**Kick-off: gantry welding robot**

Subcontractors who weld long boom tubes still do it by hand, because ordinary robot cells are too short for the work and block the crane. We will build them a gantry welding robot: an overhead gantry that carries a six-axis MIG arm upside down. Plan for 20 a year.

What it must do:
- Weld seams up to 8 m long without moving the work, and cross those 8 m in 25 s or less between seams.
- Everything on the floor stays in a strip 1.4 m deep along the wall. The rest is for work and trucks.
- The arm's upright axis must stand over any line from 1.5 to 2.6 m in front of that strip.
- Seams lie 0.7 to 1.6 m above the floor, with the torch pointing down. The whole arm must also lift by 0.9 m for loading.
- Nothing may rise above 6.2 m, where the crane passes.
- Carry 6 kg, centred 100 mm ahead of the tool flange. The flange is ISO 9409-1-40-4-M6, as on customers' other tools.
- Feed a 350 A water-cooled torch from a 300 mm spool (EN ISO 544). Controller and welding source are bought, and stand by the wall.
- Bring the wire back to a taught point within 0.5 mm.
- The arm must not drop if the power fails, or if one part of what lifts it breaks.
- Run two shifts in spatter and grinding dust, without daily greasing.
- Travel on a 13.6 m trailer and go up with a 2.5 t crane.

We have the usual shop of a machine builder: sheet and plate work, welding, large and small machine tools, painting and assembly. Foundries, forges, moulders, gear cutters, extruders, printing bureaus and the drive and bearing trade supply the rest.

The designer's answer:

**A gantry with feet on one side only**

The floor strip decides the layout. A portal would carry the load evenly, but its second row of legs would stand among the work. An arm on a floor track inside the strip would need to reach 2.6 m beyond it, about twice what a 6 kg welding arm commonly offers. So I put one row of columns by the wall, hang a beam on their front, and let a carriage on the beam hold a cross arm by one end. A slide on the cross arm carries an upright ram, and the arm hangs under the ram. That makes three linear axes of 9000, 1600 and 1000 mm, and six in the arm.

The price is twist. I estimate slide, ram and arm at 470 kg. Fully out, they hang 2.23 m from the beam's middle, and about 300 kg of cross arm hangs 1.5 m out: 470 × 9.81 × 2.23 + 300 × 9.81 × 1.5 ≈ 15 kN m. An open section with the beam's steel area, say 300 × 20 flanges on an 8.5 mm web, has a torsion constant of about 1.7 × 10⁶ mm⁴. A closed box of 300 × 550 × 10 has 4A²t/u = 5.9 × 10⁸ mm⁴, some 350 times more. I take the box, in S355, with thirteen diaphragms to keep it square.

Three columns stand at 3 m pitch, each a box of 540 × 700 in 6.35 mm plate whose head reaches forward behind the beam. The beam is 10.4 m long, so its ends overhang. At the left end of travel the carriage is 2.0 m past the last column, and twist alone lowers the arm by about 1.4 mm. I accept that, since taught points absorb a sag that repeats.

The cross arm is a 250 × 450 × 8 tube. With 470 kg at 1.94 m from its root it bends FL³/3EI ≈ 0.2 mm. The ram runs beside it, 390 mm from its middle. A pair of arms with the ram between them would be symmetrical, but needs two long weldments milled to match. One closed tube takes the offset.

For the lift I weigh a telescope against a plain ram. The plain ram, a 200 mm square tube, tops out at 5.40 m and its cable chain at about 5.57 m. Both pass under the crane, so the telescope's extra guides buy nothing.

**Moving 1.2 t along 9 m**

A 50 mm ball screw 10 m long, fixed at both ends, whirls at about 140 rpm. With a 40 mm lead that is some 90 mm/s, and I need 320. Rack and pinion has no such limit. At 3000 rpm, 25:1 and a 75 mm pinion, X runs at 470 mm/s, and I rate it at 450.

- X: 8.3 N m × 25 / 0.0375 m, less losses, gives 5 kN. Accelerating the estimated 1.2 t at 1 m/s² takes 1.2 kN.
- Y: 2.4 N m × 20 / 0.026 m gives 1.7 kN after losses, for 470 kg.
- Z: 5.4 N m × 40 / 0.0375 m gives 5.3 kN after losses. Ram, arm and payload weigh about 340 kg, or 3.3 kN.

The Z motor's brake holds the ram without power. If pinion or gearbox breaks, that brake is useless, so two spring-applied brakes of 3 kN each grip the ram's own rails.

Profile rails guide all three axes: size 45 on the beam, size 35 elsewhere. On X, the upper rail lies on the beam's front and the lower one underneath. The overhang pulls the upper blocks out and pushes the lower ones toward the columns, so screws set the lower blocks sideways and ground shims set their height. Each X rail comes in three lengths and the strips under it in four, so their joints never meet. A rib left standing on the upper strip locates both rail and rack.

**An arm that hangs**

The shoulder lies 450 mm below the base and 150 mm out. Links of 570 and 640 mm, with a 130 mm elbow offset, reach 1373 mm from the upright axis to the wrist centre. Stretched level, with my estimated link masses and 6 kg, the shoulder needs about 300 N m and the elbow about 95. Their cycloidal reducers deliver 600 and 200 rated. The swivel carries no weight torque; its 520 N m only accelerates the arm.

At the wrist, 6 kg at 195 mm from the bend axis asks 11.5 N m, plus about 1 for the wrist itself. J5 gives 15 rated and 29 peak, J4 gives 17 and 50. J6 gives 11, and the torch, about 1 kg at 105 mm off axis, needs only 1. Strain wave reducers suit these small joints. The roll joint is hollow, so the wrist leads pass through it.

An inverted arm can fall. Besides four M16 screws, two steel keepers overlap the base's flange.

**Made twenty times a year**

Columns, beam, carriage and ram are cut plate and hollow section, welded. Welding moves steel by more than a rail allows, so beam, carriage, cross arm and ram are stress relieved and then milled as whole weldments. Strips and pads carry stock for that. The arm's links are sand cast: their curved, hollow shapes would waste most of a billet, and twenty sets don't justify dies. The links are A356; the base is ductile iron. Castings get draft and 3 mm of stock on most machined faces. Covers are sintered nylon, which needs no tool. Shafts, adapters and caps are turned. Motors, reducers, rails, racks, chains, torch and feeders are bought.

**Current and water through four chains, wire through three**

Leads end in closed sockets on the middle column's back, rise to a tray behind the columns, and run through one chain to the carriage, where power and signals enter a junction box. Further chains follow the cross arm and the ram, and a circular one goes round the arm's base. The spool rides on the carriage. A push feeder there sends wire through a roller-lined conduit to the four-roll feeder on the turret. A phenolic plate keeps welding current out of the wrist.

**Putting it up and keeping it running**

The columns stand on levelling nuts. The beam is lowered onto a ledge on each head, which carries its weight while the crane keeps it from tipping and its M20 screws go in; then the feet are grouted. Carriage, cross arm, slide with ram, and the bench-built arm follow. The racks have grease cartridges and felt wipers, and the guide blocks carry their own lubricant.

**Against the brief**

- 8 m seams: met, 9.0 m. Crossing in 25 s: met, about 18 s plus ramps.
- Floor strip: met for the gantry, 1.2 m from the feet's front to the tray's brackets. The cabinets of controller and welding source and the operator's desk aren't in the model; their places within the 1.4 m have to be laid out before release.
- Arm over 1.5 to 2.6 m: met, 1.36 to 2.96 m from the feet's front.
- Seam heights: met. With the ram down the shoulder is at 2.04 m, and the wire, pointing straight down, can reach about 0.5 m. With the ram up the stretched arm brings it to about 1.5 m, and a slightly bent elbow to 1.6 m.
- Lift: met, 1.0 m. Height: met, about 5.57 m with the ram up.
- 6 kg at 100 mm: met, as its weight and the arm's stay within every joint's rated torque.
- Flange: met, four M6 on a 40 mm circle, with a 50 mm spigot and a 25 mm recess. Torch and spool: met, a water-cooled torch for 350 A and a holder for 300 mm spools.
- Return within 0.5 mm: to be tested.
- No drop: met for power loss, missed for a broken lift drive. Without power the motors' brakes hold about 2000 N m at the shoulder, 400 at the elbow and 32 at J5, against 300, 95 and 12.5. The rail brakes give 6 kN against 3.3 kN, but the lift's only encoder is on its motor and can't see a break behind it. Before release the ram needs a measuring scale of its own that trips the rail brakes as soon as ram and motor disagree. The place of its read head and the way of its leads have to be worked out, and how soon the controller notices a break, and how far the ram falls before the brakes grip, are to be tested; the model that follows doesn't have the scale.
- Two shifts in dust: greasing is provided for; life is to be tested.
- Trailer and crane: met. The beam is 10.4 m long and about 1.9 t before its rails go on.

The weak spots are my trade-offs. With the slide fully out I estimate 2 to 3 mm of sag along the columns and 4 to 5 mm at the beam's ends, so programs must be taught in place. The spool hangs 4.6 m up and is changed from a work platform. The swivel's motor comes out only with its gear unit, off the ram. With the torch on, J5 loses about 6° at either end, and the outside hose holds J4 and J6 together to about half a turn each way. The arm can also meet its own turret, ram or swivel chain within its joints' ranges, so the controller is given the shapes of all of them, and stops short of any move that would bring them together.

design.py (build123d, millimetres) builds the pieces and their assembly, and ends with product, the parts list, where each made piece names the folder of its shop programs. Its other words: bodies: what moves as one, the first standing still; joins: how the copies of a body hold; joints: a tree, each at 0 in the pose drawn; couples: gears, screws, belts and cables; cables: drawn only; order: each copy with the way it comes from, and how far; show: about six seconds of the product at work; stands: false if it is held, hung or bolted down; mounted: what a wall, door or bench holds; slings: cloth or cord fast to two bodies; yearly: how many are made in a year; spec: the ratings, loads, sizes and flows of such a product; drives: what moves each axis; tools: tool points with their payload. Part 1 of 6:

FILE: design.py
"""Cantilever gantry with three linear axes and an inverted six-axis MIG welding arm."""
import math
from bisect import bisect
from functools import cache
from itertools import accumulate

from build123d import *


# ---- Stock plate and sheet
T3, T5, T6, T8, T10, T13, T19, T25, T32 = 2.66, 4.76, 6.35, 7.94, 9.53, 12.7, 19.05, 25.4, 31.75
FACED, PAD_T, SEAT = 25, 22, 4  # plates once they are machined flat, and the depth of a milled seat
CLEAR = {3: 3.4, 4: 4.5, 5: 5.5, 6: 6.6, 8: 9, 10: 11, 12: 13.5, 16: 17.5, 20: 22}  # clearance holes, ISO 273
PITCH = {3: 0.5, 4: 0.7, 5: 0.8, 6: 1, 8: 1.25, 10: 1.5, 12: 1.75, 16: 2, 20: 2.5}
HEAD = {3: 5.5, 4: 7, 5: 8.5, 6: 10, 8: 13, 10: 16, 12: 18, 16: 24, 20: 30}  # ISO 4762
WASHER = {6: (6.4, 12, 1.6), 8: (8.4, 16, 1.6), 10: (10.5, 20, 2), 12: (13, 24, 2.5), 20: (21, 37, 3)}  # ISO 7089
LEAD_IN = 0.5  # chamfer on bores and spigots
STOCK = 3  # machining stock on castings
DRAFT = math.tan(math.radians(2))

# ---- Cables
TRUNK_D, ARM_TRUNK_D, WELD_D, CONDUIT_D, HARNESS_D, MOTOR_LEAD_D, LEAD_D = 28, 22, 34, 20, 24, 13, 7
TORCH_HOSE_D, TORCH_LEAD_D, TORCH_LEAD_OFF, TORCH_LOOP = 26, 5, 18, 560
ARM_HARNESS_D = 16
GLAND = {LEAD_D: (16, 20, 25), MOTOR_LEAD_D: (20, 24, 28), ARM_HARNESS_D: (25, 30, 32), ARM_TRUNK_D: (32, 36, 36), TRUNK_D: (40, 46, 46), WELD_D: (50, 57, 50)}  # by cable: thread, across flats, height
GLAND_THREAD, GLAND_NUT = 9, 4

# ---- Columns: origin on the floor, in the middle of the front face
COLUMN_X = (-3000, 0, 3000)
COLUMN_W, COLUMN_D = 540, 700
COLUMN_TOP = 4180
COLUMN_SPLICE = 1200  # side plates are butt welded here, as the cutting table is 3 m long
KNEE_Z, KNEE_R, NOSE_Z = 3200, 150, 3650  # the corbel
FOOT_W, FOOT_D, FOOT_WINDOW = 860, 1040, (300, 460)
GROUT = 50  # the feet stand on levelling nuts, and are grouted once the beam is level and straight; the grout is left out
FOOT_TOP = GROUT + T25
RIB_W, RIB_H, RIB_X, RIB_Y = 140, 300, 170, (120, 580)
ANCHOR_HOLE, ANCHOR_L = 32, 120  # a foot can be shifted 4 each way
ANCHORS = [(x, y) for x in (-370, 0, 370) for y in (-460, 0, 460) if x or y]
PAD_W, PAD_H, PAD_WINDOW, PAD_HOLE = 760, 540, (400, 340), 24  # bolted joint of head and beam
PAD_BOLTS = [(x, y) for x in (-330, 330) for y in (-195, -65, 65, 195)]
LEDGE_AT, LEDGE = -228, (300, 40, 16)  # carries the beam while its screws go in
# On the columns' backs, x as seen from behind
SOCKET_Z, SOCKET_PLATE, STOP_X, STOP_Z = 1000, (480, 240), -200, 1450
TRUNK_X, TRUNKS, GLAND_UP = (90, 10, -85), (TRUNK_D, TRUNK_D, WELD_D), 45
HOUSINGS = {  # closed sockets: place, body, screw pitches, cable, and the ends that have a gland; sizes 24B, 16B and 6B of EN 175301-801
    "Power": dict(x=TRUNK_X[0], body=(57, 120), screws=(45, 132), cable=TRUNK_D, ends=(1,)), "Signal": dict(x=TRUNK_X[1], body=(57, 93), screws=(45, 105), cable=TRUNK_D, ends=(1,)),
    "Weld": dict(x=TRUNK_X[2], body=(100, 150), screws=(84, 162), cable=WELD_D, ends=(1,)), "Stop": dict(x=STOP_X, body=(43, 60), screws=(40, 70), cable=LEAD_D, ends=(1, -1))}
HOUSING_H, HOUSING_FOOT, SOCKET_OUT = 84, 6, T13 + GLAND_UP
SOCKET_EARTH = (190, 0)
LOCK_WASHER, LUG_T, LUG_L, LUG_D = (6.4, 11, 0.7), 0.8, 16, 5  # under each earth screw
STOP_SCREWS, STOP_GLANDS, STOP_MOUTH = [(-30, -45), (30, 45)], (-12, 12), (-58, 30)
CLAMP_Z = (1300, 2000, 2700, 3400)  # cable cleats up the middle column
CLAMP_SCREWS = [(-127, 0), (127, 0)]

# ---- Beam: origin in the middle of its lower front edge
BEAM_X, BEAM_Y, BEAM_Z = -650, -1050, 3660
BEAM_L, BEAM_W, BEAM_H, BEAM_WALL = 10400, 300, 550, 10
BEAM_JOINTS = (BEAM_X - BEAM_L / 2, *COLUMN_X, BEAM_X + BEAM_L / 2)  # four lengths, butt welded at the columns
BEAM_LENGTHS = [b - a for a, b in zip(BEAM_JOINTS, BEAM_JOINTS[1:])]
TORCH_REACH = 900  # how far into an open length a diaphragm can be welded
DIAPHRAGM_X = sorted([BEAM_JOINTS[0] + TORCH_REACH, *(x + side * off for x in COLUMN_X for side in (-1, 1) for off in (COLUMN_W / 2, TORCH_REACH))])
NOSE_Y = BEAM_Y + BEAM_W + 2 * PAD_T
PAD_Z = BEAM_Z + PAD_H / 2 - 20
BEAM_BUFFER = (-103, 240)  # on the ear of the end plate

# ---- Guides and racks: each in a frame with x along the travel and z out of the girder
RAIL = {  # width, height, hole pitch, screw, counterbore and its depth, block height, width and length, its hole pitches, thread and depth
    45: dict(w=45, h=38, pitch=105, screw=12, cb=20, sink=17, top=70, bw=86, bl=140, bx=60, by=60, thread=10, deep=17),
    35: dict(w=34, h=29, pitch=80, screw=8, cb=14, sink=12, top=55, bw=70, bl=112, bx=50, by=50, thread=8, deep=13)}
RACK = {  # by module: square section, screw, counterbore and its depth, hole pitch, hole row behind the pitch line
    3: dict(w=29, screw=8, cb=15, sink=9, pitch=180, row=17), 2: dict(w=24, screw=6, cb=11, sink=7, pitch=125, row=14)}
X_RACK_TEETH, Y_RACK_TEETH, Z_RACK_TEETH = 1060, 300, 126
X_LENGTH, X_RAILS, X_STRIPS = 96 * RAIL[45]["pitch"], 3, 4  # lengths of rail and of strip, so that their joints never meet
X_RAIL_L, X_STRIP_L = X_LENGTH / X_RAILS, X_LENGTH / X_STRIPS
X_STRIP_T, X_RAIL_UP, X_RACK_UP, X_STRIP_UP, X_STRIP_W, X_LOW_RAIL, X_LOW_W = 20, 455, 382, 430, 110, 90, 70
STRIP_T, STRIP_STOCK = 15, 5  # what is left of the stock between rack and master rail is the datum of both
Y_LENGTH, Y_MID, Y_RAILS, Y_RACK_UP, Y_RACK_AT = 2400, -2410, (55, 395), 334, -140
Y_STRIP_UP, Y_STRIP_W, Y_LOW_W = 375, 90, 50
Z_LENGTH, Z_MID, Z_RAILS, Z_RACK_OFF, Z_RACK_AT, Z_STRIP_W = 1740, 4130, (-80, 80), 17, 215, 200
X_RANGE, Y_RANGE, Z_RANGE = (-7550, 1450), (-1600, 0), (-620, 380)
CAM_L, CAMS, CAM_PAST, SWITCH_OUT = 100, dict(X=(40, 40), Y=(30, 20), Z=(40, 50)), (-60, 60), 73  # a switch trips 10 past the range, before the buffer
X_SWITCH_UP, Y_SWITCH_UP, Z_SWITCH_UP, Z_SWITCH_AT, Z_CAM_OUT = (130, 190), (150, 200), (290, 250), -128, 20
WIPER_D, WIPER_PRESS = 24, 0.3  # a felt plug that greases the tips of a rack

# ---- Gantry drives
DRIVE = {  # by module: pinion; gearbox body, nose, shaft, key and flange screws; the screws of its plate
    3: dict(teeth=25, face=28, hub=52, long=58, recess=(40, 17), body=(115, 95, 35), nose=(80, 54), shaft=32, key=10, end=12, pcd=100, screw=10, slot=10, motor=130),
    2: dict(teeth=26, face=20, hub=40, long=48, recess=(27, 12), body=(86, 70, 30), nose=(60, 39), shaft=22, key=6, end=8, pcd=74, screw=6, slot=8, motor=80)}
MOUNT = {  # by axis: module and rail; motor plate, its slots and the channel for the gearbox's screw heads; the way for the pinion
    "X": dict(module=3, rail=45, plate=(230, 124, T19), slots=(95, 35), channel=0, way=126), "Y": dict(module=2, rail=35, plate=(140, 96, T13), slots=(56, 28), channel=0, way=90),
    "Z": dict(module=3, rail=35, plate=(124, 230, 35), slots=(35, 95), channel=11, way=92)}
MOUNT_CHANNEL = 100
MOTOR = {  # by flange size: flange thickness and corners, spigot, bolt circle, shaft, key, brake and encoder
    130: dict(t=12, corner=165, pilot=(110, 6), pcd=145, screw=8, shaft=(19, 45), key=6, end=6, brake=38, encoder=(76, 35), plug=20),
    80: dict(t=8, corner=103, pilot=(70, 3), pcd=90, screw=6, shaft=(16, 35), key=5, end=5, brake=35, encoder=(46, 30), plug=13),
    60: dict(t=6, corner=80, pilot=(50, 3), pcd=70, screw=4, shaft=(8, 30), key=0, end=0, brake=24, encoder=(36, 20), plug=9)}
STACK_1300, STACK_850, STACK_750, STACK_100 = 122, 100, 95, 42  # stator lengths

# ---- X carriage: origin under the cross arm's middle, level with the beam's underside
CROSS_X = 2525
CARRIAGE_L, CARRIAGE_R, CARRIAGE_LOW, CARRIAGE_TOP, CARRIAGE_STEP = -675, 425, -90, 570, -235
CARRIAGE_Y = BEAM_Y - X_STRIP_T - RAIL[45]["top"]  # its back face
X_BLOCKS, X_MOTOR_AT, X_SWITCH_AT = (-530, -280, 280), -465, -605
SHELF_D, SHOULDER_BAR, SHOULDER_GAP, PUSH_UP, PUSH_PITCH, PUSH_L = 270, (20, 28), 4, 14, 60, 25
PLATFORM_AT, PLATFORM_W, PLATFORM_H, PLATFORM_WALL, PLATFORM_Z, PLATFORM_L = -435, 160, 80, 6, 4350, 2160
BOX_L, BOX_H, BOX_D, BOX_Y = 460, 380, 260, -850  # junction box
BOX_FEET = [(x, z) for x in (-180, 180) for z in (80, 180)]
BOX_OPENING, GASKET, GASKET_GAP = (404, 324), (10, 3), 2  # the lid lands on the box's edge with its foam squeezed by a third
LID_SCREWS, CLINCH_HOLE = [(x, y) for x in (11 - BOX_L / 2, 0, BOX_L / 2 - 11) for y in (11 - BOX_H / 2, 0, BOX_H / 2 - 11) if x or y], 5.4
TERMINALS = {"Power": dict(y=-110, n=56, pitch=6.2, w=56), "Signal": dict(y=-25, n=66, pitch=5.2, w=70)}
TERMINAL_L, TERMINAL_H, TERMINAL_SCREWS = 390, 48, [(-185, 0), (185, 0)]
TRUNK_WAYS = [(75, rail["y"]) for rail in TERMINALS.values()]  # cable entries, from the box's back and its middle
MOTOR_WAYS, FEEDER_WAY = dict(X=(220, -110), Z=(180, -110), Y=(140, -110)), (110, 100)
LEAD_WAYS = dict(cleaner=(220, -45), brakes=(125, -45), X=(220, 30), Y=(180, 30), Z=(140, 30))
BOX_WAYS = {"front": {ARM_TRUNK_D: TRUNK_WAYS, MOTOR_LEAD_D: list(MOTOR_WAYS.values()), LEAD_D: list(LEAD_WAYS.values())}, "rear": {TRUNK_D: TRUNK_WAYS, LEAD_D: [FEEDER_WAY]}}
BOARD_AT, BOARD_HOLES, BOARD_SIZE = (70, 95), [(x, y) for x in (-59, 59) for y in (-39, 39)], (130, 90)
BOARD_INLETS, BOARD_SWITCHES = [(x, -37) for x in (-32, 0, 32)], dict(X=(-32, 36), Y=(0, 36), Z=(32, 36))  # its plugs
BOX_BATTERY_AT, BOX_EARTH, MOUNTING = (-70, 95), (-160, 60), (400, 310)
BOX_FLOOR = T3 + T8
SPOOL_Y, SPOOL_Z, SPOOL_D, SPOOL_W = -440, 190, 300, 100  # wire spool, EN ISO 544 S300
SPOOL_FEET = [(-25, 30), (25, 30)]
WIRE_OFF, WIRE_UP = -74, 70  # the wire's line over the platform
PUSHER, PUSHER_AT, PUSHER_SCREWS = (110, 150, 130), (-40, -160), [(0, -85), (0, 85)]  # push feeder behind the spool
PLATFORM_CLIPS, CLIP_SCREWS, CLIP_X, CLIP_H = (450, 0), [(20, 0), (60, 0)], (92, 130, 168, 206), 44
POST_AT, POST_W, POST_WALL, POST_L = -235, 60, 6, 720  # torch cleaner's post
CLEANER = (200, 300, 150)
CLEANER_SCREWS = [(x, y) for x in (-385, -215) for y in (-100, 100)]

# ---- Cross arm
CROSS_W, CROSS_H, CROSS_WALL, CROSS_L = 250, 450, 8, 2440
CROSS_Y = CARRIAGE_Y - 2 * FACED  # the root of the tube
CROSS_BOLTS = [(x, z) for x in (-163, 163) for z in (-30, 140, 310, 480)] + [(x, z) for x in (-55, 55) for z in (-30, 480)]
CROSS_DOWELS = [(-163, 225), (163, 55)]
DOWEL_SLOT, DOWEL_SLIP = 1, 0.03  # of two dowels far apart the second lies in a slot, with this play along and across
CROSS_BUFFER, Y_BUFFER_POST = (208, 225), 50  # the rear buffer stands on a post, and stops the slide before the ram and its chain reach the carriage
Y_TRAY_L, Y_TRAY_W, Y_TRAY_H, Y_TRAY_AT = 2000, 230, 40, -2620  # it ends with the arm; beyond it the chain's link stops carry the bend
Y_TRAY_SCREWS = [(x, y) for x in (-900, -300, 300, 900) for y in (-100, 100)]

# ---- Y slide and ram
RAM_Y, RAM_W, RAM_WALL, RAM_TOP = -1530, 200, 6, 5010
SLIDE_X = CROSS_X + CROSS_W / 2 + STRIP_T + RAIL[35]["top"]
RAM_X = SLIDE_X + FACED + RAIL[35]["top"] + STRIP_T + RAM_W / 2
SLIDE_FRONT, SLIDE_KNEE, SLIDE_BACK, SLIDE_LOW, SLIDE_TOP = -390, -150, 220, 10, 665
Y_BLOCKS, Z_BLOCKS, Y_MOTOR_AT, Z_MOTOR_UP, Y_SWITCH_AT = (-330, 172), (70, 440), -215, 592, -300
Z_BRAKE_UP = 255
SLIDE_EARTH = (Y_MOTOR_AT, 200)
BRACKET_SCREWS = [(y, z) for y in (145, 195) for z in (540, 640)]
BASE_Z = 3110  # the arm's base face
RAM_FOOT, FOOT_BACK, FOOT_TAIL, FOOT_EAR = 215, -195, (-330, 125), (-100, -35, 372)  # half width and back; the tail for the plugs; the ear for the swivel chain
RAM_BUFFER, BUFFER_POST, RAM_RIB = SLIDE_X + FACED / 2 - RAM_X, 95, (100, 140)
MASTER_HOLES = [(195, -100), (195, 100)]  # a fixture between these and the tool flange sets the encoders of the arm to zero

# ---- Cable chains and the long tray
LINK, LINK_H, LINK_T, LINK_WALL, CHAIN_END = 100, 60, 6, 2.5, 25
TRAY_Y, TRAY_Z, TRAY_W, TRAY_H, TRAY_L, TRAY_FROM = 870, 3890, 300, 120, 2000, -5700
TRAY_HOLES = [(x, y) for x in (-300, 700) for y in (-125, 125)]
TRAY_WAYS, TRAY_GROMMET = [(500, y) for y in (-60, 0, 60)], 44
STRAP_X = range(-4700, 4000, 1000)
REST_X, REST_W, REST_D, REST_R, REST_GAP = (-500, 1600), 260, 16, 30, 5  # hoops under the long chain's upper run
X_CHAIN = dict(w=200, r=(PLATFORM_Z - TRAY_Z - T3 - LINK_H) / 2, fixed=9, moving=39)  # width, bend radius, links in each run
Y_CHAIN = dict(w=180, r=250, fixed=8, moving=19)
Z_CHAIN = dict(w=160, r=310, fixed=6, moving=16)
X_BEND, Y_BEND, Z_BEND, Z_CHAIN_OFF = CROSS_X + PLATFORM_AT - 3900 + CHAIN_END, -3230, 5045, 130
SWIVEL_R, SWIVEL_W, SWIVEL_H, SWIVEL_BEND = 300, 90, 44, 130  # the chain round the arm's base: its middle radius, section and fold
SWIVEL_FIXED, SWIVEL_FOLD, SWIVEL_MOVING, SWIVEL_LUG = 105, -8, 100, 4  # degrees: fixed end and fold on the base, moving end on the turret, and from an end to its lugs
SWIVEL_LOW = SWIVEL_H + 2 * SWIVEL_BEND

# ---- Arm: base face at z = 0, z toward the shoulder, x ahead
SHOULDER_X, SHOULDER_Z, LOWER_ARM, ELBOW_OFFSET, FOREARM, FLANGE = 150, 450, 570, 130, 640, 95
J1, J2, J3, J5, J6 = 14, -21, 49, -110, 90
ARM_SIDE = 139  # the reducers' output faces, beside the arm's plane
RV = {  # cycloidal reducers, z from the output face to the motor, and their adapters
    60: dict(out=140, case=160, od=190, front=5, flange=(31, 55), long=76, pcd=175, n=16, screw=8, out_pcd=100, out_screw=12, dowel=8, web=16,
             adapter=240, seat=69, spigot=196, outer_pcd=218, outer_n=12, motor_at=100, motor=130, hub=32, vent=73, washer=(13, 24, 2.5)),
    25: dict(out=98, case=115, od=140, front=4, flange=(24, 44), long=62, pcd=128, n=12, screw=6, out_pcd=68, out_screw=10, dowel=6, web=14,
             adapter=180, seat=56, spigot=146, outer_pcd=164, outer_n=8, motor_at=82, motor=80, hub=27, vent=48, washer=(10.5, 20, 2))}
FACE_RING, FACE_GROOVE = (40, 2), (2.7, 1.5)  # O-ring on a reducer's output and its groove: 25% squeeze
PILOT_CORD, PILOT_GROOVE = 1.5, (2, 1.2)  # O-ring round a motor's spigot and its groove: 20% squeeze
VENT_L = 130  # a pipe brings each reducer's grease outlet out of its casting
PILOT, PILOT_PLAY = 3, 0.2  # depth of the recess that takes a reducer's output, and the play of this and of an adapter's spigot
BASE_W, BASE_T, BASE_R, BASE_WALL, BASE_H, BASE_WEB = 350, 20, 140, 9, 172, 110
BASE_BOLTS, BASE_DOWELS = [(x, y) for x in (-145, 145) for y in (-145, 145)], [(-158, 60), (158, -60)]
GREASE_Z, GREASE_R = 83, 144  # the swivel's grease nipple in the base's wall
BASE_DOWEL_DEPTH, KNOCK_OUT = 17, 7  # a step keeps each dowel from dropping out
KEEPER_Y, KEEPER_SCREWS = 195, [(-25, 0), (25, 0)]  # fall-arrest keepers
PLUG_BOX, PLUG_BOX_AT = (120, 220, 110), -260
PLUG_BOX_SCREWS = [(x, y) for x in (-49, 49) for y in (-99, 99)]
ARM_SOCKETS = {"Power": dict(y=-65, hood=93, way=82, screws=103), "Signal": dict(y=-18, hood=73, way=65, screws=83)}  # sizes 16B and 10B of EN 175301-801
ARM_SOCKET_W, ARM_SOCKET_WAY, ARM_SOCKET_ROWS, ARM_SOCKET_H, ARM_SOCKET_IN = 43, 35, 32, 105, 18
BATTERY_AT, BATTERY_HOLES, BATTERY_SIZE = (0, 52), [(x, y) for x in (-30, 30) for y in (-40, 40)], (72, 92)
BATTERY_OUTLET, CELL_Y, CELL_L = (22, 26), (-22, -2), 52  # its plug and two AA holders
CELL_PEGS = [(side * 23.24, y - side * 6) for y in CELL_Y for side in (-1, 1)]
RAM_EARTH = (-46, 20)
TURRET_Z = BASE_WEB + RV[60]["seat"]
HEAD_Z, HEAD_Y, HEAD_R = SHOULDER_Z - TURRET_Z, ARM_SIDE - RV[60]["seat"], 120
TURRET_STOCK = 5  # on the swivel face, which needs room for draft
# Rows of the lofted links: station, from and to across the parting, from and to along the pull, fullness, parting
TURRET_ROWS = [(-TURRET_STOCK, -134, 134, -135, 135, 2, 0), (30, -132, 140, -132, 130, 2.05, 0), (62, -100, 160, -120, 112, 2.2, 0), (100, -20, 196, -100, 84, 2.6, 0),
               (150, 50, 240, -84, 62, 3.2, 0), (200, 42, 266, -78, 58, 3.6, 0), (HEAD_Z, 22, 278, -76, 58, 3.8, 0), (HEAD_Z + 129, 22, 278, -76, 58, 3.8, 0)]
TURRET_ROOM = [(62, 104, 144, -44, 40, 2.6, 0), (105, 102, 186, -62, 50, 2.8, 0), (150, 96, 228, -68, 46, 3.2, 0), (205, 74, 256, -67, 44, 3.6, 0),
               (HEAD_Z, 33, 267, -66, 44, 3.8, 0), (HEAD_Z + 118, 33, 267, -66, 44, 3.8, 0)]
TURRET_WINDOW, LUG_X, LUG_SCREWS = 174, -138, [(-35, 18), (35, 18)]
ARM_MID = 26
LOWER_ROWS = [(-105, -104, 104, 3, 68, 4, ARM_MID), (0, -104, 104, 3, 68, 4, ARM_MID), (120, -86, 86, 3, 68, 3.6, ARM_MID), (290, -62, 62, 5, 66, 3.2, ARM_MID),
              (450, -62, 62, 4, 62, 3.2, ARM_MID), (LOWER_ARM, -77, 77, 3, 58, 4, ARM_MID), (LOWER_ARM + 78, -77, 77, 3, 58, 4, ARM_MID)]
LOWER_WALL = 9
CAPS = {60: dict(at=0, d=156, way=128, top=72, pcd=143), 25: dict(at=LOWER_ARM, d=120, way=92, top=62, pcd=107)}
P_CLIP_D, P_CLIP_W, P_CLIP_T, P_CLIP_OFF = 22, 12, 1.6, 19  # DIN 3016-1: loop, band width, tab, and from its screw to the cable
HARNESS_R, HARNESS_CLIPS = 130, (210, 360)  # the harness arches over the shoulder's reducer between two clips on its adapter, which take the same screws as the splitter
LOWER_WAYS, WAY_L, WAY_W = (225, 405), 90, 26  # harness slots
ELBOW_Y, ELBOW_R, ELBOW_BACK, ELBOW_WINDOW, ELBOW_FRONT, ELBOW_WALL = ARM_SIDE - RV[25]["seat"], 96, -68, 106, 100, 9
ELBOW_ROWS = [(-ELBOW_FRONT - STOCK, 66, 190, -54, 54, 3, 0), (-50, 44, 195, -61, 61, 3, 0), (30, 30, 197, -65, 65, 3, 0), (ELBOW_FRONT + STOCK, 30, 197, -67, 67, 3, 0)]
ELBOW_ROOM = [(-86, 74, 181, -45, 45, 3, 0), (-50, 54, 186, -52, 52, 3, 0), (30, 39, 188, -56, 56, 3, 0), (80, 39, 188, -57, 57, 3, 0)]
REAR_SCREWS = [(z, y) for z in (-34, 34) for y in (-29, 29)]
REAR_Z, REAR_H = 128, 46
EQUIPMENT_HOLES = [(-22, 57), (22, 57)]  # M6, for the torch hose's bracket
HOSE_UP, HOSE_SCREWS, HOSE_HOLDER_H = 22, [(0, ELBOW_OFFSET - 22), (0, ELBOW_OFFSET + 22)], 48
# Roll joint: stations along the forearm from the elbow
CASE_R, CASE_LOBE, CASE_L, CASE_WALL = 62, 33, 55, 12
ROLL_SEAT = ELBOW_FRONT + CASE_L
ROLL_TEETH, ROLL_PINION_TEETH, ROLL_FACE = 60, 40, 10
ROLL_CENTRES = (ROLL_TEETH + ROLL_PINION_TEETH) / 2
CASE_SCREWS, CASE_DOWELS = [(-34.6, -34.6), (-34.6, 34.6), (58, -44), (58, 44)], [(20, -52), (20, 52)]
HOLLOW = dict(od=95, t=8, pcd=84, n=12, body=74, depth=25.5, out=19, out_d=62, out_pcd=46, low=-31.5, hub=34, hub_pcd=27.5, bore=21)
NOSE_PCD, NOSE_T, NOSE_L, ROLL_D, ROLL_FLANGE_D, ROLL_PCD, ROLL_END = 111, 18, 46, 60, 124, 110, 215
ROLL_SPREAD = 20  # the flange's screws stand in two threes, over and under the forearm, where a driver passes its covers
TUBE_D, TUBE_L = 19, 82
# Forearm and wrist: origin in the wrist centre
FORE_REAR, FORE_FLANGE, FORE_SIDE, FORK_GAP, FORK_ROOT = ROLL_END - FOREARM, 12, 48, 38, -95
FORE_ROWS = [(FORE_REAR + 6, -41, 41, -41, 41, 2, 0), (-375, -41, 41, -42, 42, 2.1, 0), (-325, -44, 44, -49, 49, 3, 0), (-280, -47, 47, -55, 55, 5.5, 0),
             (-110, -47, 47, -56, 56, 6.5, 0), (0, -44, 44, -56, 56, 7, 0), (45, -44, 44, -56, 56, 7, 0)]
FORE_ROOM = [(FORE_REAR - 30, -29, 29, -29, 29, 2, 0), (FORE_REAR + 8, -29, 29, -29, 29, 2, 0), (-375, -33, 33, -34, 34, 2.1, 0), (-325, -36, 36, -39, 39, 3, 0),
             (-280, -39, 39, -41, 41, 4.5, 0), (FORK_ROOT - 9, -39, 39, -41, 41, 4.5, 0)]
PULLEY_TEETH, BELT_PITCH, BELT_5, BELT_6, PULLEY_Y, PULLEY_L = 24, 3, 118, 167, 57, 20.2  # HTD 3M
MOTOR_5, MOTOR_6 = (-(teeth - PULLEY_TEETH) * BELT_PITCH / 2 for teeth in (BELT_5, BELT_6))
WINDOW_L, WINDOW_W, TRAY_T, TRAY_SCREWS = 66, 63, T5, [(x, y) for x in (-38.5, 38.5) for y in (-20, 20)]
COVER_ROWS = [(-286, -38, 38, -36, 33, 6, -2), (-245, -42, 42, -38, 35, 6, -2), (-110, -42, 42, -38, 35, 6, -2), (-50, -41, 41, -38, 35, 6, -2), (0, -40, 40, -38, 35, 6, -2), (41, -40, 40, -38, 35, 6, -2)]
COVER_SCREWS = [(-62, -27), (-62, 27), (-268, -18), (-268, 18)]
FLAT = dict(out=42, body=56, od=70, pcd=63, flange=(20, 25), boss=(44, 28), shaft=8)  # flat strain wave units of the wrist
FLAT_OUT = {5: dict(pcd=27, screw=4, shaft=50, dowel=3, pin=(0, 13.5)), 6: dict(pcd=18, screw=3, shaft=70, dowel=4, pin=(-16, 0))}
WRIST_SIDE, WRIST_WEB, WRIST_BORE, TOOL_T = 30, 20, 36, 12
WRIST_FRONT = FLANGE - TOOL_T - FLAT["flange"][1]
WRIST_ROWS = [(-36, -35, 35, -34, 34, 5, 0), (0, -35, 35, -34, 34, 5, 0), (26, -35, 35, -34, 34, 4, 0), (46, -36, 36, -36, 36, 2.2, 0), (WRIST_FRONT + STOCK, -36.5, 36.5, -36, 36, 2, 0)]
TRUNNION_D, TRUNNION_PCD, TRUNNION_END, MITRE_MODULE, MITRE_TEETH, MITRE_BACK = 50, 43, 51, 1.25, 20, 25
NOSE_SEAT, CHEEK_SEAT, CROSS_SEAT, JOURNAL = 77.97, 64.97, 18.99, 0.01  # press fits for bearings 61812, 61810 and 698; the two large ones have k5 journals
TOOL_D, TOOL_PCD, TOOL_RECESS = 50, 40, 25  # ISO 9409-1-40-4-M6
INSULATOR_SEAT = 7  # under the washers of the flange screws
INSULATOR_D, INSULATOR_T, MOUNT_PCD, MOUNT_D, MOUNT_L, HOLDER_PCD = 92, 16, 80, 68, 70, 44
HOLDER_T, TORCH_OFF, TORCH_D, NECK_BEND, NECK_R, NECK_L = 20, 105, 36, 45, 70, 60
TORCH_SEAT = TORCH_D + 0.06  # the clamp stands open by this until its screw is tightened
PIN_D, PIN_L, PIN_HOLE = 4, 10, 6  # dowels that clock the wrist's and the torch's parts, half in each
PIN_PLAY = 0.1  # where a spigot or a first dowel centres a part, the hole that its clocking dowel slips into is reamed this much over
MOUNT_PINS, HOLDER_PINS, TORCH_PIN, TORCH_COLLAR = [(0, -28), (0, 28)], [(0, -22), (0, 22)], (-23, 0), (56, 8)
FEEDER, FEEDER_Z = (170, 240, 170), 60
FEEDER_SCREWS = [(x, y) for x in (-95, 95) for y in (FEEDER_Z + 20, FEEDER_Z + 150)]
SPLITTER_SCREWS = [(-62, 18), (-122, 18)]

UP, DOWN = (Align.CENTER, Align.CENTER, Align.MIN), (Align.CENTER, Align.CENTER, Align.MAX)


# ---- Frames and patterns
def frame(origin, z, x):
    return Location(Plane(origin, x_dir=x, z_dir=z))


FRONT, BACK = frame((0, 0, 0), (0, -1, 0), (1, 0, 0)), frame((0, 0, 0), (0, 1, 0), (-1, 0, 0))  # plates that face -y and +y, their y upward
SIDE, LEFT = frame((0, 0, 0), (1, 0, 0), (0, 1, 0)), frame((0, 0, 0), (-1, 0, 0), (0, -1, 0))  # plates that face +x and -x
AHEAD = frame((0, 0, 0), (1, 0, 0), (0, 0, -1))  # z along x
FLIP = Rot(180, 0, 0)


def circle(d, n, start=0):
    return [polar(d / 2, start + 360 * k / n) for k in range(n)]


def polar(r, angle):
    return (r * math.cos(math.radians(angle)), r * math.sin(math.radians(angle)))


def row(pitch, n, y=0, x=0):
    return [(x + pitch * (k - (n - 1) / 2), y) for k in range(n)]


def corners(a, b, x=0, y=0):
    return [(x + u, y + v) for u in (-a, a) for v in (-b, b)]


def shifted(points, x=0, y=0):
    return [(u + x, v + y) for u, v in points]


def holes(points, d, z0, z1, on=Location()):
    """Takes holes of diameter d out of the part being built, from z0 to z1 of that frame."""
    with Locations(*[on * Pos(x, y, min(z0, z1)) for x, y in points]):
        Cylinder(d / 2, abs(z1 - z0), align=UP, mode=Mode.SUBTRACT)


def seat(d, mouth, floor, on=Location()):
    """A bore with its lead-in at the mouth."""
    holes([(0, 0)], d, mouth, floor, on)
    with Locations(on * Pos(0, 0, mouth) * (Location() if floor > mouth else FLIP)):
        Cone(d / 2 + LEAD_IN, d / 2, LEAD_IN, align=UP, mode=Mode.SUBTRACT)


def disc(d, z0, z1, on=Location(), mode=Mode.ADD):
    with Locations(on * Pos(0, 0, min(z0, z1))):
        Cylinder(d / 2, abs(z1 - z0), align=UP, mode=mode)


def block(x0, x1, y0, y1, z0, z1, mode=Mode.ADD):
    with Locations(((x0 + x1) / 2, (y0 + y1) / 2, (z0 + z1) / 2)):
        Box(abs(x1 - x0), abs(y1 - y0), abs(z1 - z0), mode=mode)


def spun(profile, on=Location()):
    """The solid that a half section of (radius, z) sweeps about z."""
    return Solid.revolve(Face(Wire.make_polygon([(r, 0, z) for r, z in profile])), 360, Axis.Z).moved(on)


def boss(d, z0, z1, on=Location()):
    """A drafted boss that stands on the parting at z0 and is d across at its top, z1."""
    return spun([(0, z0), (d / 2 + DRAFT * abs(z1 - z0), z0), (d / 2, z1), (0, z1)], on)


def keyway(d, width, z0, z1):
    """DIN 6885 keyway in a hub, toward +x."""
    block(0, keyway_top(d, width), -width / 2, width / 2, z0, z1, Mode.SUBTRACT)


def keyway_top(d, width):
    return d / 2 + {5: 2.3, 6: 2.8, 10: 3.3}[width]


def involute(module, teeth, backlash):
    """One flank from root to tip, as (radius, half the tooth's angle)."""
    pitch, alpha = module * teeth / 2, math.radians(20)
    base, inv = pitch * math.cos(alpha), lambda a: math.tan(a) - a
    half = lambda r: (math.pi * module / 2 - backlash) / (2 * pitch) + inv(alpha) - inv(math.acos(min(base / r, 1)))
    low = max(base, pitch - module)
    return [(r, half(r)) for r in (pitch - 1.25 * module, *(low + (pitch + module - low) * k / 4 for k in range(5)))]


def gear_face(module, teeth):
    """Involute teeth, 20 degrees, with a tooth on +x."""
    flank, edges = involute(module, teeth, 0.06 * module), []
    point = lambda r, a: Vector(r * math.cos(a), r * math.sin(a))
    for k in range(teeth):
        a, step = 2 * math.pi * k / teeth, 2 * math.pi / teeth
        rise, fall = [point(r, a - h) for r, h in flank], [point(r, a + h) for r, h in flank[::-1]]
        edges += [Edge.make_line(*rise[:2]), Edge.make_three_point_arc(rise[1], rise[3], rise[5]), Edge.make_three_point_arc(rise[5], point(flank[-1][0], a), fall[0]),
                  Edge.make_three_point_arc(fall[0], fall[2], fall[4]), Edge.make_line(*fall[4:]), Edge.make_line(fall[5], point(flank[0][0], a + step - flank[0][1]))]
    return Face(Wire(edges))


def folded(points, t, r):
    """The section of a sheet of thickness t whose middle runs through the points, with bends of inner radius r."""
    points, sides = [Vector(p) for p in points], []
    ways = [(b - a).normalized() for a, b in zip(points, points[1:])]
    left = lambda v: Vector(-v.Y, v.X)
    for side in (t / 2, -t / 2):
        edges, last = [], points[0] + left(ways[0]) * side
        for p, u, v in zip(points[1:], ways, ways[1:]):
            turn, back = math.copysign(1, u.cross(v).Z), (r + t / 2) * math.tan(math.radians(u.get_angle(v)) / 2)
            centre = p - u * back + left(u) * turn * (r + t / 2)
            a, b = p - u * back + left(u) * side, p + v * back + left(v) * side
            edges += [Edge.make_line(last, a), Edge.make_three_point_arc(a, centre + (p - centre).normalized() * (a - centre).length, b)]
            last = b
        sides += [*edges, Edge.make_line(last, points[-1] + left(ways[-1]) * side)]
    return Face(Wire(sides + [Edge.make_line(p + left(w) * t / 2, p - left(w) * t / 2) for p, w in ((points[0], ways[0]), (points[-1], ways[-1]))]))


def channel(w, h, t):
    """The middle line of a U that is w wide and h high outside."""
    return [((t - w) / 2, h), ((t - w) / 2, t / 2), ((w - t) / 2, t / 2), ((w - t) / 2, h)]


def dowel_slot_at(pair):
    """The frame of a pair's second dowel, with x along the line through both."""
    (x0, y0), (x1, y1) = pair
    return Pos(x1, y1) * Rot(0, 0, math.degrees(math.atan2(y1 - y0, x1 - x0)))


def dowel_slot(pair, d):
    """Clocks a part on its second dowel, and takes up the scatter of the pair's pitch."""
    with BuildSketch() as slot:
        with Locations(dowel_slot_at(pair)):
            SlotOverall(d + DOWEL_SLOT, d + DOWEL_SLIP)
    return slot.sketch


def hollow_section(w, h, wall):
    with BuildSketch() as tube:
        RectangleRounded(w, h, corner(wall))
        RectangleRounded(w - 2 * wall, h - 2 * wall, corner(wall) - wall, mode=Mode.SUBTRACT)
    return tube.sketch


def corner(wall):
    return min(2 * wall, 10) if wall < 8 else 2 * wall


# ---- Lofted bodies
def section(x, y0, y1, z0, z1, n, mid, slope, side):
    """The outline across X at x: y0 to y1 wide at height mid, z0 to z1 high. n: 2 an ellipse, 3 full, 6 nearly square; (above, below) if they differ. Both halves lean in from mid by slope, the draft."""
    y, half, edges = (y0 + y1) / 2, (y1 - y0) / 2, []
    for high, power in zip((z1 - mid, z0 - mid), n if isinstance(n, tuple) else (n, n)):
        if abs(high) < 1e-6:
            edges.append(Edge.make_line((x, y1, mid), (x, y0, mid)))
            continue
        lean = min(slope * abs(high), 0.6 * half)
        turns = [k * math.pi / 400 for k in range(401)]
        rise = [abs(math.sin(t)) ** (2 / power) if 0 < k < 400 else 0 for k, t in enumerate(turns)]
        fine = [Vector(x, y + (half - lean * r) * math.copysign(abs(math.cos(t)) ** (2 / power), math.cos(t)), mid + high * r) for t, r in zip(turns, rise)]
        run = [0, *accumulate((b - a).length for a, b in zip(fine, fine[1:]))]
        spots = [(bisect(run, s := run[-1] * k / 12) - 1, s) for k in range(1, 12)]
        points = [fine[0], *(fine[i] + (fine[i + 1] - fine[i]) * ((s - run[i]) / (run[i + 1] - run[i])) for i, s in spots), fine[-1]]
        ways = [Vector(0, -lean, way * high).normalized() * (run[-1] / 12) for way in (1, -1)]
        edges.append(Edge.make_spline(points, ways, parameters=list(range(13)), scale=False))
    return Wire([edges[side < 0], Edge.make_line((x, y0, mid), (x, y1, mid))] if side else edges)


def rounded(s, depth, how):
    """Rows that close the end s over depth: a "dome", a barrel about "y" or "z" (which narrows at its tip, for draft), or "flat" with an edge of that radius."""
    x, y0, y1, z0, z1, n, mid = s
    y, out = (y0 + y1) / 2, []
    for f in (0.12, 0.2, 0.3, 0.4, 0.5, 0.6, 0.7, 0.8, 0.87, 0.93, 0.97, 0.99, 1):
        fy, fz = {"dome": (f, f), "y": (1, f), "z": (f, 1 - (1 - f) ** 4 * 1.3), "flat": (1, 1)}[how]
        edge = abs(depth) * (1 - f) * (how == "flat")
        out.append((x + depth * (1 - math.sqrt(1 - f * f)), y + (y0 - y) * fy + edge, y + (y1 - y) * fy - edge, mid + (z0 - mid) * fz + edge, mid + (z1 - mid) * fz - edge, n, mid))
    return out


def even(rows):
    """Rows at even steps, on curves that pass through the given ones and never overshoot them: a loft through uneven sections bulges."""
    flat = [(*r[:5], *(r[5] if isinstance(r[5], tuple) else (r[5], r[5])), r[6]) for r in rows]
    steps = [math.hypot(b[0] - a[0], max(abs(v - u) for u, v in zip(a[1:5], b[1:5]))) for a, b in zip(flat, flat[1:])]
    rates = [[(v - u) / h for u, v in zip(a, b)] for a, b, h in zip(flat, flat[1:], steps)]
    slopes = [rates[0], *([2 * p * q / (p + q) if p * q > 0 else 0 for p, q in zip(a, b)] for a, b in zip(rates, rates[1:])), rates[-1]]
    out, count = [], min(max(round(sum(steps) / 15), 20), 40)
    for i in range(count):
        s, k = i * sum(steps) / (count - 1), 0
        while k < len(steps) - 1 and s > steps[k]:
            s, k = s - steps[k], k + 1
        t, h = s / steps[k], steps[k]
        r = [(1 + 2 * t) * (1 - t) ** 2 * a + t * (1 - t) ** 2 * h * p + t * t * (3 - 2 * t) * b + t * t * (t - 1) * h * q for a, b, p, q in zip(flat[k], flat[k + 1], slopes[k], slopes[k + 1])]
        out.append((*r[:5], (r[5], r[6]), r[7]))
    return out


def laid(rows, wall, start, end, past):
    rows = [(*r[:5], r[5] if len(r) > 5 else 2.5, r[6] if len(r) > 6 else (r[3] + r[4]) / 2) for r in rows]
    if wall:
        slope = lambda k, i: (rows[min(k + 1, len(rows) - 1)][i] - rows[max(k - 1, 0)][i]) / (rows[min(k + 1, len(rows) - 1)][0] - rows[max(k - 1, 0)][0])
        rows = [(r[0], *(r[i] + wall * math.hypot(1, slope(k, i)) * (1 if i % 2 else -1) for i in range(1, 5)), *r[5:]) for k, r in enumerate(rows)]
    for way, how in ((1, start), (-1, end)):
        first, rest = (rows[0], rows[1:]) if way > 0 else (rows[-1], rows[-2::-1])
        first = (first[0] + way * (wall if how else -past * bool(wall)), *first[1:])
        rows = ((rounded(first, way * max(how[0] - wall, 1), how[1]) if how else [first]) + rest)[::way]
    return even(rows)


def body(rows, wall=0.0, start=None, end=None, side=0, past=1.0, draft=1.5, at=Plane.XY):
    """A smooth solid along X through rows (x, y0, y1, z0, z1, n, mid); n and mid may be left off; mid = z0 (a flat bottom) is for solid bodies with square or dome ends only.
    start, end: (depth, "dome", "y", "z" or "flat") closes that end inside the first or last x, round or with an edge radius, and the next row lies further in than depth; None cuts it square and leaves it open.
    With wall: the room inside, which runs past an open end. side: 1 or -1 gives only what lies above or below mid; a room then reaches 1 past it, so that a half shell is the one less the other. at: where X, Y and Z lie."""
    rows = [(*r[:6], r[6] - side * bool(wall)) for r in laid(rows, wall, start, end, past)]
    near = [(rows[max(k - 1, 0)], rows[min(k + 1, len(rows) - 1)]) for k in range(len(rows))]
    steep = [min(math.hypot(1, max(abs(b[1] - a[1]), abs(b[2] - a[2])) / (b[0] - a[0])), 4) for a, b in near]
    return Solid.make_loft([at * section(*r, math.tan(math.radians(draft)) * s, side) for r, s in zip(rows, steep)])


# ---- Bought parts
@cache
def make_cap_screw(d, length):
    """ISO 4762."""
    with BuildPart() as screw:
        add(spun([(0, -length), (d / 2 - 0.4, -length), (d / 2, 0.4 - length), (d / 2, 0), (HEAD[d] / 2, 0), (HEAD[d] / 2, 0.9 * d), (HEAD[d] / 2 - 0.1 * d, d), (0, d)]))
        with BuildSketch(Plane.XY.offset(d)):
            RegularPolygon({3: 2.5, 4: 3, 5: 4, 6: 5, 8: 6, 10: 8, 12: 10, 16: 14, 20: 17}[d] / 2, 6, major_radius=False)
        extrude(amount=-0.55 * d, mode=Mode.SUBTRACT)
    return screw.part


@cache
def make_dowel(d, length):
    """ISO 2338."""
    with BuildPart() as pin:
        Cylinder(d / 2, length, align=UP)
        chamfer(pin.edges().filter_by(GeomType.CIRCLE), d / 10)
    return pin.part


@cache
def make_washer(bore, outside, t):
    with BuildPart() as washer:
        Cylinder(outside / 2, t, align=UP)
        Hole(bore / 2)
    return washer.part


def make_lock_nut():
    """ISO 7040 M6."""
    with BuildPart() as nut:
        with BuildSketch():
            RegularPolygon(5, 6, major_radius=False)
        extrude(amount=5.2)
        add(spun([(0, 5.2), (4.7, 5.2), (4, 7), (0, 7)]))
        Hole(3)
    return nut.part


def make_clinch_nut():
    """M4."""
    with BuildPart() as nut:
        disc(7.9, 0, 2)
        disc(CLINCH_HOLE, 0, -0.9)
        Hole(2)
    return nut.part


@cache
def make_earth_lug():
    """Ring cable lug, DIN 46234; its barrel points along y."""
    with BuildPart() as lug:
        disc(11, 0, LUG_T)
        block(-LUG_D / 2, LUG_D / 2, 0, LUG_L, 0, LUG_T)
        disc(LUG_D, LUG_L / 2, LUG_L, Pos(0, 0, LUG_D / 2 + 0.2) * BACK)
        holes([(0, 0)], 6.5, 0, LUG_T)
    return lug.part


def make_anchor():
    """A bonded M24 anchor. It reaches 210 into the concrete; only what stands above the floor is drawn"""
    with BuildPart() as stud:
        Cylinder(12, ANCHOR_L, align=UP)
        chamfer(stud.edges().sort_by(Axis.Z)[-1], 2)
    return stud.part


@cache
def make_anchor_nut():
    """M24 collar nut."""
    with BuildPart() as nut:
        Cylinder(24, 4, align=UP)
        with BuildSketch():
            RegularPolygon(18, 6, major_radius=False)
        extrude(amount=26)
        Hole(12)
    return nut.part


def rail_section(size, play):
    w, h = RAIL[size]["w"] / 2 + play, RAIL[size]["h"]
    half = [(w, -play), (w, 0.45 * h), (w - 0.15 * h, 0.58 * h), (w - 0.15 * h, 0.68 * h), (w, 0.8 * h), (w, 0.95 * h + play), (w - 0.05 * h, h + play)]
    return Face(Wire.make_polygon([(0, y, z) for y, z in half + [(-y, z) for y, z in half[::-1]]]))


def rail_holes(size, length, y=0):
    return row(RAIL[size]["pitch"], int((length - 40) // RAIL[size]["pitch"]) + 1, y)


def make_rail(size, length):
    s = RAIL[size]
    with BuildPart() as rail:
        extrude(rail_section(size, 0), length / 2, both=True)
        holes(rail_holes(size, length), CLEAR[s["screw"]], 0, s["h"])
        holes(rail_holes(size, length), s["cb"], s["h"] - s["sink"], s["h"])
    return rail.part


def block_holes(size, x=0, y=0):
    return corners(RAIL[size]["bx"] / 2, RAIL[size]["by"] / 2, x, y)


@cache
def make_guide_block(size):
    s = RAIL[size]
    with BuildPart() as runner:
        block(-0.36 * s["bl"], 0.36 * s["bl"], -s["bw"] / 2, s["bw"] / 2, 8, s["top"])
        chamfer(runner.edges().filter_by(Axis.X).group_by(Axis.Z)[-1], 1)
        block(-s["bl"] / 2, s["bl"] / 2, 1 - s["bw"] / 2, s["bw"] / 2 - 1, 8, s["top"] - 4)  # end caps with scrapers
        extrude(rail_section(size, 0.15), s["bl"], both=True, mode=Mode.SUBTRACT)
        holes(block_holes(size), s["thread"], s["top"] - s["deep"], s["top"])
    return runner.part


def make_rail_brake():
    """Springs clamp it on a size 35 rail until its coil draws them back; it has a guide block's height and holes, and its lead leaves the middle of its face."""
    s = RAIL[35]
    with BuildPart() as brake:
        block(-s["bl"] / 2, s["bl"] / 2, -s["bw"] / 2, s["bw"] / 2, 8, s["top"])
        chamfer(brake.edges().filter_by(Axis.Z), 4)
        extrude(rail_section(35, 0.15), s["bl"], both=True, mode=Mode.SUBTRACT)
        holes(block_holes(35), s["thread"], s["top"] - s["deep"], s["top"])
    return brake.part


def rack_length(module, teeth):
    return teeth * module * math.pi


def rack_holes(module, length, x=0, y=0):
    return row(RACK[module]["pitch"], int((length - 40) // RACK[module]["pitch"]) + 1, y + RACK[module]["row"], x)


def make_rack(module, teeth):
    """Pitch line on x, teeth toward -y, half a gap at each end. It comes in matched lengths that are set end to end with a gauge, and is drawn as one"""
    s, p, lean = RACK[module], module * math.pi, math.tan(math.radians(20))
    tooth = [(-p / 4 - 1.25 * module * lean, 1.25 * module), (-p / 4 + module * lean, -module), (p / 4 - module * lean, -module), (p / 4 + 1.25 * module * lean, 1.25 * module)]
    end, back = teeth * p / 2, s["w"] - module
    line = [(-end, back), (-end, 1.25 * module), *[(x + u, v) for x, _ in row(p, teeth) for u, v in tooth], (end, 1.25 * module), (end, back)]
    with BuildPart() as rack:
        extrude(Face(Wire.make_polygon(line)), s["w"], dir=(0, 0, 1))
        holes(rack_holes(module, 2 * end), CLEAR[s["screw"]], 0, s["w"])
        holes(rack_holes(module, 2 * end), s["cb"], s["w"] - s["sink"], s["w"])
    return rack.part


def motor_holes(size):
    return circle(MOTOR[size]["pcd"], 4, 45)


def motor_plug(size, stack):
    """The mouth of the socket for power, brake and encoder leads, and the way that it faces: backward, but sideways on the small motors, which lie across their housings."""
    m = MOTOR[size]
    x, back = size / 2 - 2.5 - m["plug"] / 2, -stack - m["brake"]
    return (Vector(x, 10, back - 8), Vector(0, 1, 0)) if size == 60 else (Vector(x, 0, back - 0.8 * m["encoder"][1]), Vector(0, 0, -1))


@cache
def make_motor_stator(size, stack):
    """Servo motor: flange face on z = 0, shaft toward +z."""
    m = MOTOR[size]
    with BuildPart() as stator:
        with BuildSketch():
            Rectangle(size, size)
            Circle(m["corner"] / 2, mode=Mode.INTERSECT)
        extrude(amount=-m["t"])
        with BuildSketch():
            RegularPolygon(size / 2 - 2, 8, major_radius=False, rotation=22.5)
        extrude(amount=-stack)
        add(spun([(0, 0), (m["pilot"][0] / 2, 0), (m["pilot"][0] / 2, m["pilot"][1] - LEAD_IN), (m["pilot"][0] / 2 - LEAD_IN, m["pilot"][1]), (0, m["pilot"][1])]))
        holes(motor_holes(size), CLEAR[m["screw"]], -m["t"], 0)
        holes([(0, 0)], size / 2 + 1, -m["t"], m["t"] - stack)
        holes([(0, 0)], m["shaft"][0] + 0.1, m["pilot"][1], -stack)
    return stator.part


@cache
def make_motor_rotor(size, stack):
    m = MOTOR[size]
    d, length = m["shaft"]
    with BuildPart() as rotor:
        disc(d, length, -stack - m["brake"] - 8)
        chamfer(rotor.edges().sort_by(Axis.Z)[-1], LEAD_IN)
        disc(size / 2, -m["t"] - 0.3, m["t"] + 0.3 - stack)  # magnets
        disc(0.6 * size, -stack - 4, -stack - 8)  # brake disc
        disc(m["encoder"][0] - 12, -stack - m["brake"] - 6, -stack - m["brake"] - 8)  # code disc
        if m["key"]:
            block(0, keyway_top(d, m["key"]) - 0.3, -m["key"] / 2, m["key"] / 2, 12, length - 3)
            holes([(0, 0)], m["end"], length, length - 3.5 * m["end"])
        else:
            block(d / 2 - 0.5, d, -d, d, 6, length, Mode.SUBTRACT)  # flat for a set screw
    return rotor.part


@cache
def make_motor_brake(size, stack):
    m = MOTOR[size]
    with BuildPart() as brake:
        with BuildSketch(Plane.XY.offset(-stack)):
            RegularPolygon(size / 2 - 2, 8, major_radius=False, rotation=22.5)
        extrude(amount=-m["brake"])
        chamfer(brake.faces().sort_by(Axis.Z)[-1].edges(), 1)
        mouth, facing = motor_plug(size, stack)
        disc(m["plug"], -stack - m["brake"], mouth.Z, Pos(mouth.X, 0))
        if facing.Y:
            disc(m["plug"] + 0.6, 0, -16, Pos(mouth) * BACK)
        holes([(0, 0)], 0.6 * size + 2, -stack, -stack - 8.3)
        holes([(0, 0)], m["shaft"][0] + 2, -stack, -stack - m["brake"])
    return brake.part


@cache
def make_motor_encoder(size, stack):
    m = MOTOR[size]
    d, length = m["encoder"]
    with BuildPart() as encoder:
        disc(d, -stack - m["brake"], -stack - m["brake"] - length)
        fillet(encoder.edges().sort_by(Axis.Z)[0], d / 10)
        holes([(0, 0)], d - 8, -stack - m["brake"], -stack - m["brake"] - 9)
    return encoder.part


def gearbox_back(module):
    return -sum(DRIVE[module]["body"][1:])


def shaft_end(module):
    """The end of the gearbox's shaft, half a millimetre short of the pinion's recess."""
    s = DRIVE[module]
    return s["nose"][1] + 1 + s["long"] - s["recess"][1] - 0.5

@cache
def make_gearbox_housing(module):
    """Planetary gearbox: mounting face on z = 0, output toward +z."""
    s, back = DRIVE[module], gearbox_back(module)
    m = MOTOR[s["motor"]]
    with BuildPart() as case:
        disc(s["body"][0], 0, -s["body"][1])
        disc(s["nose"][0], 0, s["nose"][1])
        chamfer(case.edges().sort_by(Axis.Z)[-1], 1)
        with BuildSketch(Plane.XY.offset(back)):
            RectangleRounded(s["motor"], s["motor"], 6)
        extrude(amount=s["body"][2])
        holes([(0, 0)], m["pilot"][0], back, back + m["pilot"][1] + 1)
        holes([(0, 0)], 0.6 * s["body"][0] + 0.2, back, -10)
        holes([(0, 0)], s["shaft"] + 8.1, -10, s["nose"][1])
        holes(circle(s["pcd"], 4, 45), s["screw"], 0, -2.5 * s["screw"])
        holes(motor_holes(s["motor"]), m["screw"], back, back + 2.5 * m["screw"])
    return case.part


@cache
def make_gearbox_output(module):
    s = DRIVE[module]
    with BuildPart() as carrier:
        disc(s["shaft"], 0, shaft_end(module))
        chamfer(carrier.edges().sort_by(Axis.Z)[-1], 1)
        disc(s["shaft"] + 8, -10.2, s["nose"][1] + 1)
        disc(0.6 * s["body"][0], -10.2, -40)
        block(0, keyway_top(s["shaft"], s["key"]) - 0.3, -s["key"] / 2, s["key"] / 2, s["nose"][1] + 4, shaft_end(module) - 3)
        holes([(0, 0)], s["end"], shaft_end(module), shaft_end(module) - 2.8 * s["end"])
    return carrier.part


@cache
def make_gearbox_input(module):
    """Sun shaft with its clamping hub."""
    s, back = DRIVE[module], gearbox_back(module)
    m = MOTOR[s["motor"]]
    with BuildPart() as sun:
        disc(0.6 * s["body"][0], back + 10, back + m["shaft"][1] + 6)
        disc(m["shaft"][0], back + 10, -40.5)
        holes([(0, 0)], m["shaft"][0], back, back + m["shaft"][1])
        keyway(m["shaft"][0], m["key"], back, back + m["shaft"][1])
    return sun.part


@cache
def make_rv_case(size):
    s = RV[size]
    with BuildPart() as case:
        disc(s["case"], s["front"], s["long"])
        chamfer(case.edges().filter_by(GeomType.CIRCLE), 1)
        disc(s["od"], *s["flange"])
        add(spun([(s["case"] / 2 - 2, s["long"] - 12), (s["od"], s["long"] - 12), (s["od"], s["long"] - 8.6), (s["case"] / 2 - 2, s["long"] - 8.6)]), mode=Mode.SUBTRACT)  # O-ring groove
        holes(circle(s["pcd"], s["n"]), CLEAR[s["screw"]], *s["flange"])
        add(rv_race(size, 0.05), mode=Mode.SUBTRACT)
    return case.part


def rv_race(size, play):
    """The output between its two angular contact bearings."""
    s = RV[size]
    r, a, b = s["out"] / 2 + play, 16 + play, s["long"] - 16 - play
    return spun([(0, 0), (r - 1, 0), (r, 1), (r, a), (r - 5, a + 5), (r - 5, b - 5), (r, b), (r, s["long"]), (0, s["long"])])


@cache
def make_rv_output(size):
    s = RV[size]
    with BuildPart() as carrier:
        add(rv_race(size, 0))
        holes([(0, 0)], s["hub"] + 0.2, 0, s["long"])
        holes(circle(s["out_pcd"], 6), s["out_screw"], 0, 2.2 * s["out_screw"])
        holes(circle(s["out_pcd"], 2, 90), s["dowel"], 0, 12)
        add(make_washer(FACE_RING[0], FACE_RING[0] + 2 * FACE_GROOVE[0], FACE_GROOVE[1]), mode=Mode.SUBTRACT)
    return carrier.part


def rv_gear_face(size):
    return RV[size]["motor_at"] - MOTOR[RV[size]["motor"]]["shaft"][1]


@cache
def make_rv_input(size):
    """Input gear, keyed and screwed to the motor's shaft."""
    s = RV[size]
    m = MOTOR[s["motor"]]
    with BuildPart() as gear:
        disc(s["hub"], rv_gear_face(size) - 8, s["motor_at"] - 10)
        disc(s["hub"] - 8, rv_gear_face(size) - 28, rv_gear_face(size))
        holes([(0, 0)], m["shaft"][0], rv_gear_face(size), s["motor_at"])
        keyway(m["shaft"][0], m["key"], rv_gear_face(size), s["motor_at"])
        holes([(0, 0)], CLEAR[m["end"]], 0, s["motor_at"])
    return gear.part


@cache
def make_o_ring(bore, cord):
    with BuildPart() as ring:
        Torus((bore + cord) / 2, cord / 2)
    return ring.part


def make_hollow_housing():
    """Hollow strain wave unit, size 20: its flange seats on z = 0."""
    s = HOLLOW
    with BuildPart() as case:
        disc(s["body"], -s["depth"], s["out"] - 1)
        chamfer(case.edges().filter_by(GeomType.CIRCLE), 0.8)
        disc(s["od"], 0, s["t"])
        holes(circle(s["pcd"], s["n"]), 3.5, 0, s["t"])
        holes([(0, 0)], s["out_d"] + 0.2, 2, s["out"])
        holes([(0, 0)], 26.2, -s["depth"], 2)
    return case.part


HOLLOW_PIN = polar(HOLLOW["out_pcd"] / 2, 22.5)


def make_hollow_output():
    s = HOLLOW
    with BuildPart() as output:
        disc(s["out_d"], 2.2, s["out"])
        chamfer(output.edges().filter_by(GeomType.CIRCLE), LEAD_IN)
        holes(circle(s["out_pcd"], 8), 4, s["out"], s["out"] - 10)
        holes([HOLLOW_PIN], PIN_D + PIN_PLAY, s["out"], s["out"] - PIN_HOLE)  # ordered with the unit; the roll shaft's dowel slips in
        holes([(0, 0)], s["hub"], s["out"], s["out"] - 3)
        holes([(0, 0)], 26.2, 0, s["out"])
    return output.part


def make_hollow_input():
    s = HOLLOW
    with BuildPart() as shaft:
        disc(26, s["low"], s["out"] - 4)
        disc(s["hub"], s["low"], -s["depth"] - 0.2)
        holes(circle(s["hub_pcd"], 6), 3, s["low"], s["low"] + 5)
        Hole(s["bore"] / 2)
    return shaft.part


@cache
def make_flat_housing():
    """Flat strain wave unit, size 17: output face on z = 0, input shaft toward +z."""
    s = FLAT
    with BuildPart() as case:
        disc(s["body"], 3, s["flange"][1])
        disc(s["boss"][0], s["flange"][1], s["boss"][1])
        chamfer(case.edges().group_by(Axis.Z)[0] + case.edges().group_by(Axis.Z)[-1], LEAD_IN)
        disc(s["od"], *s["flange"])
        holes(circle(s["pcd"], 8, 22.5), CLEAR[3], *s["flange"])
        holes([(0, 0)], s["out"] + 0.1, 0, 14.1)
        holes([(0, 0)], 30.2, 14, 21.1)
        holes([(0, 0)], s["shaft"] + 0.1, 14, s["boss"][1])
    return case.part


def make_flat_output(axis):
    s = FLAT_OUT[axis]
    with BuildPart() as output:
        disc(FLAT["out"], 0, 14)
        chamfer(output.edges().sort_by(Axis.Z)[0], LEAD_IN)
        holes(circle(s["pcd"], 6), s["screw"], 0, 10)
        holes([s["pin"]], s["dowel"] + PIN_PLAY, 0, PIN_HOLE)  # ordered with the unit; the driven part's dowel slips in
        holes([(0, 0)], 10, 0, 3)
    return output.part
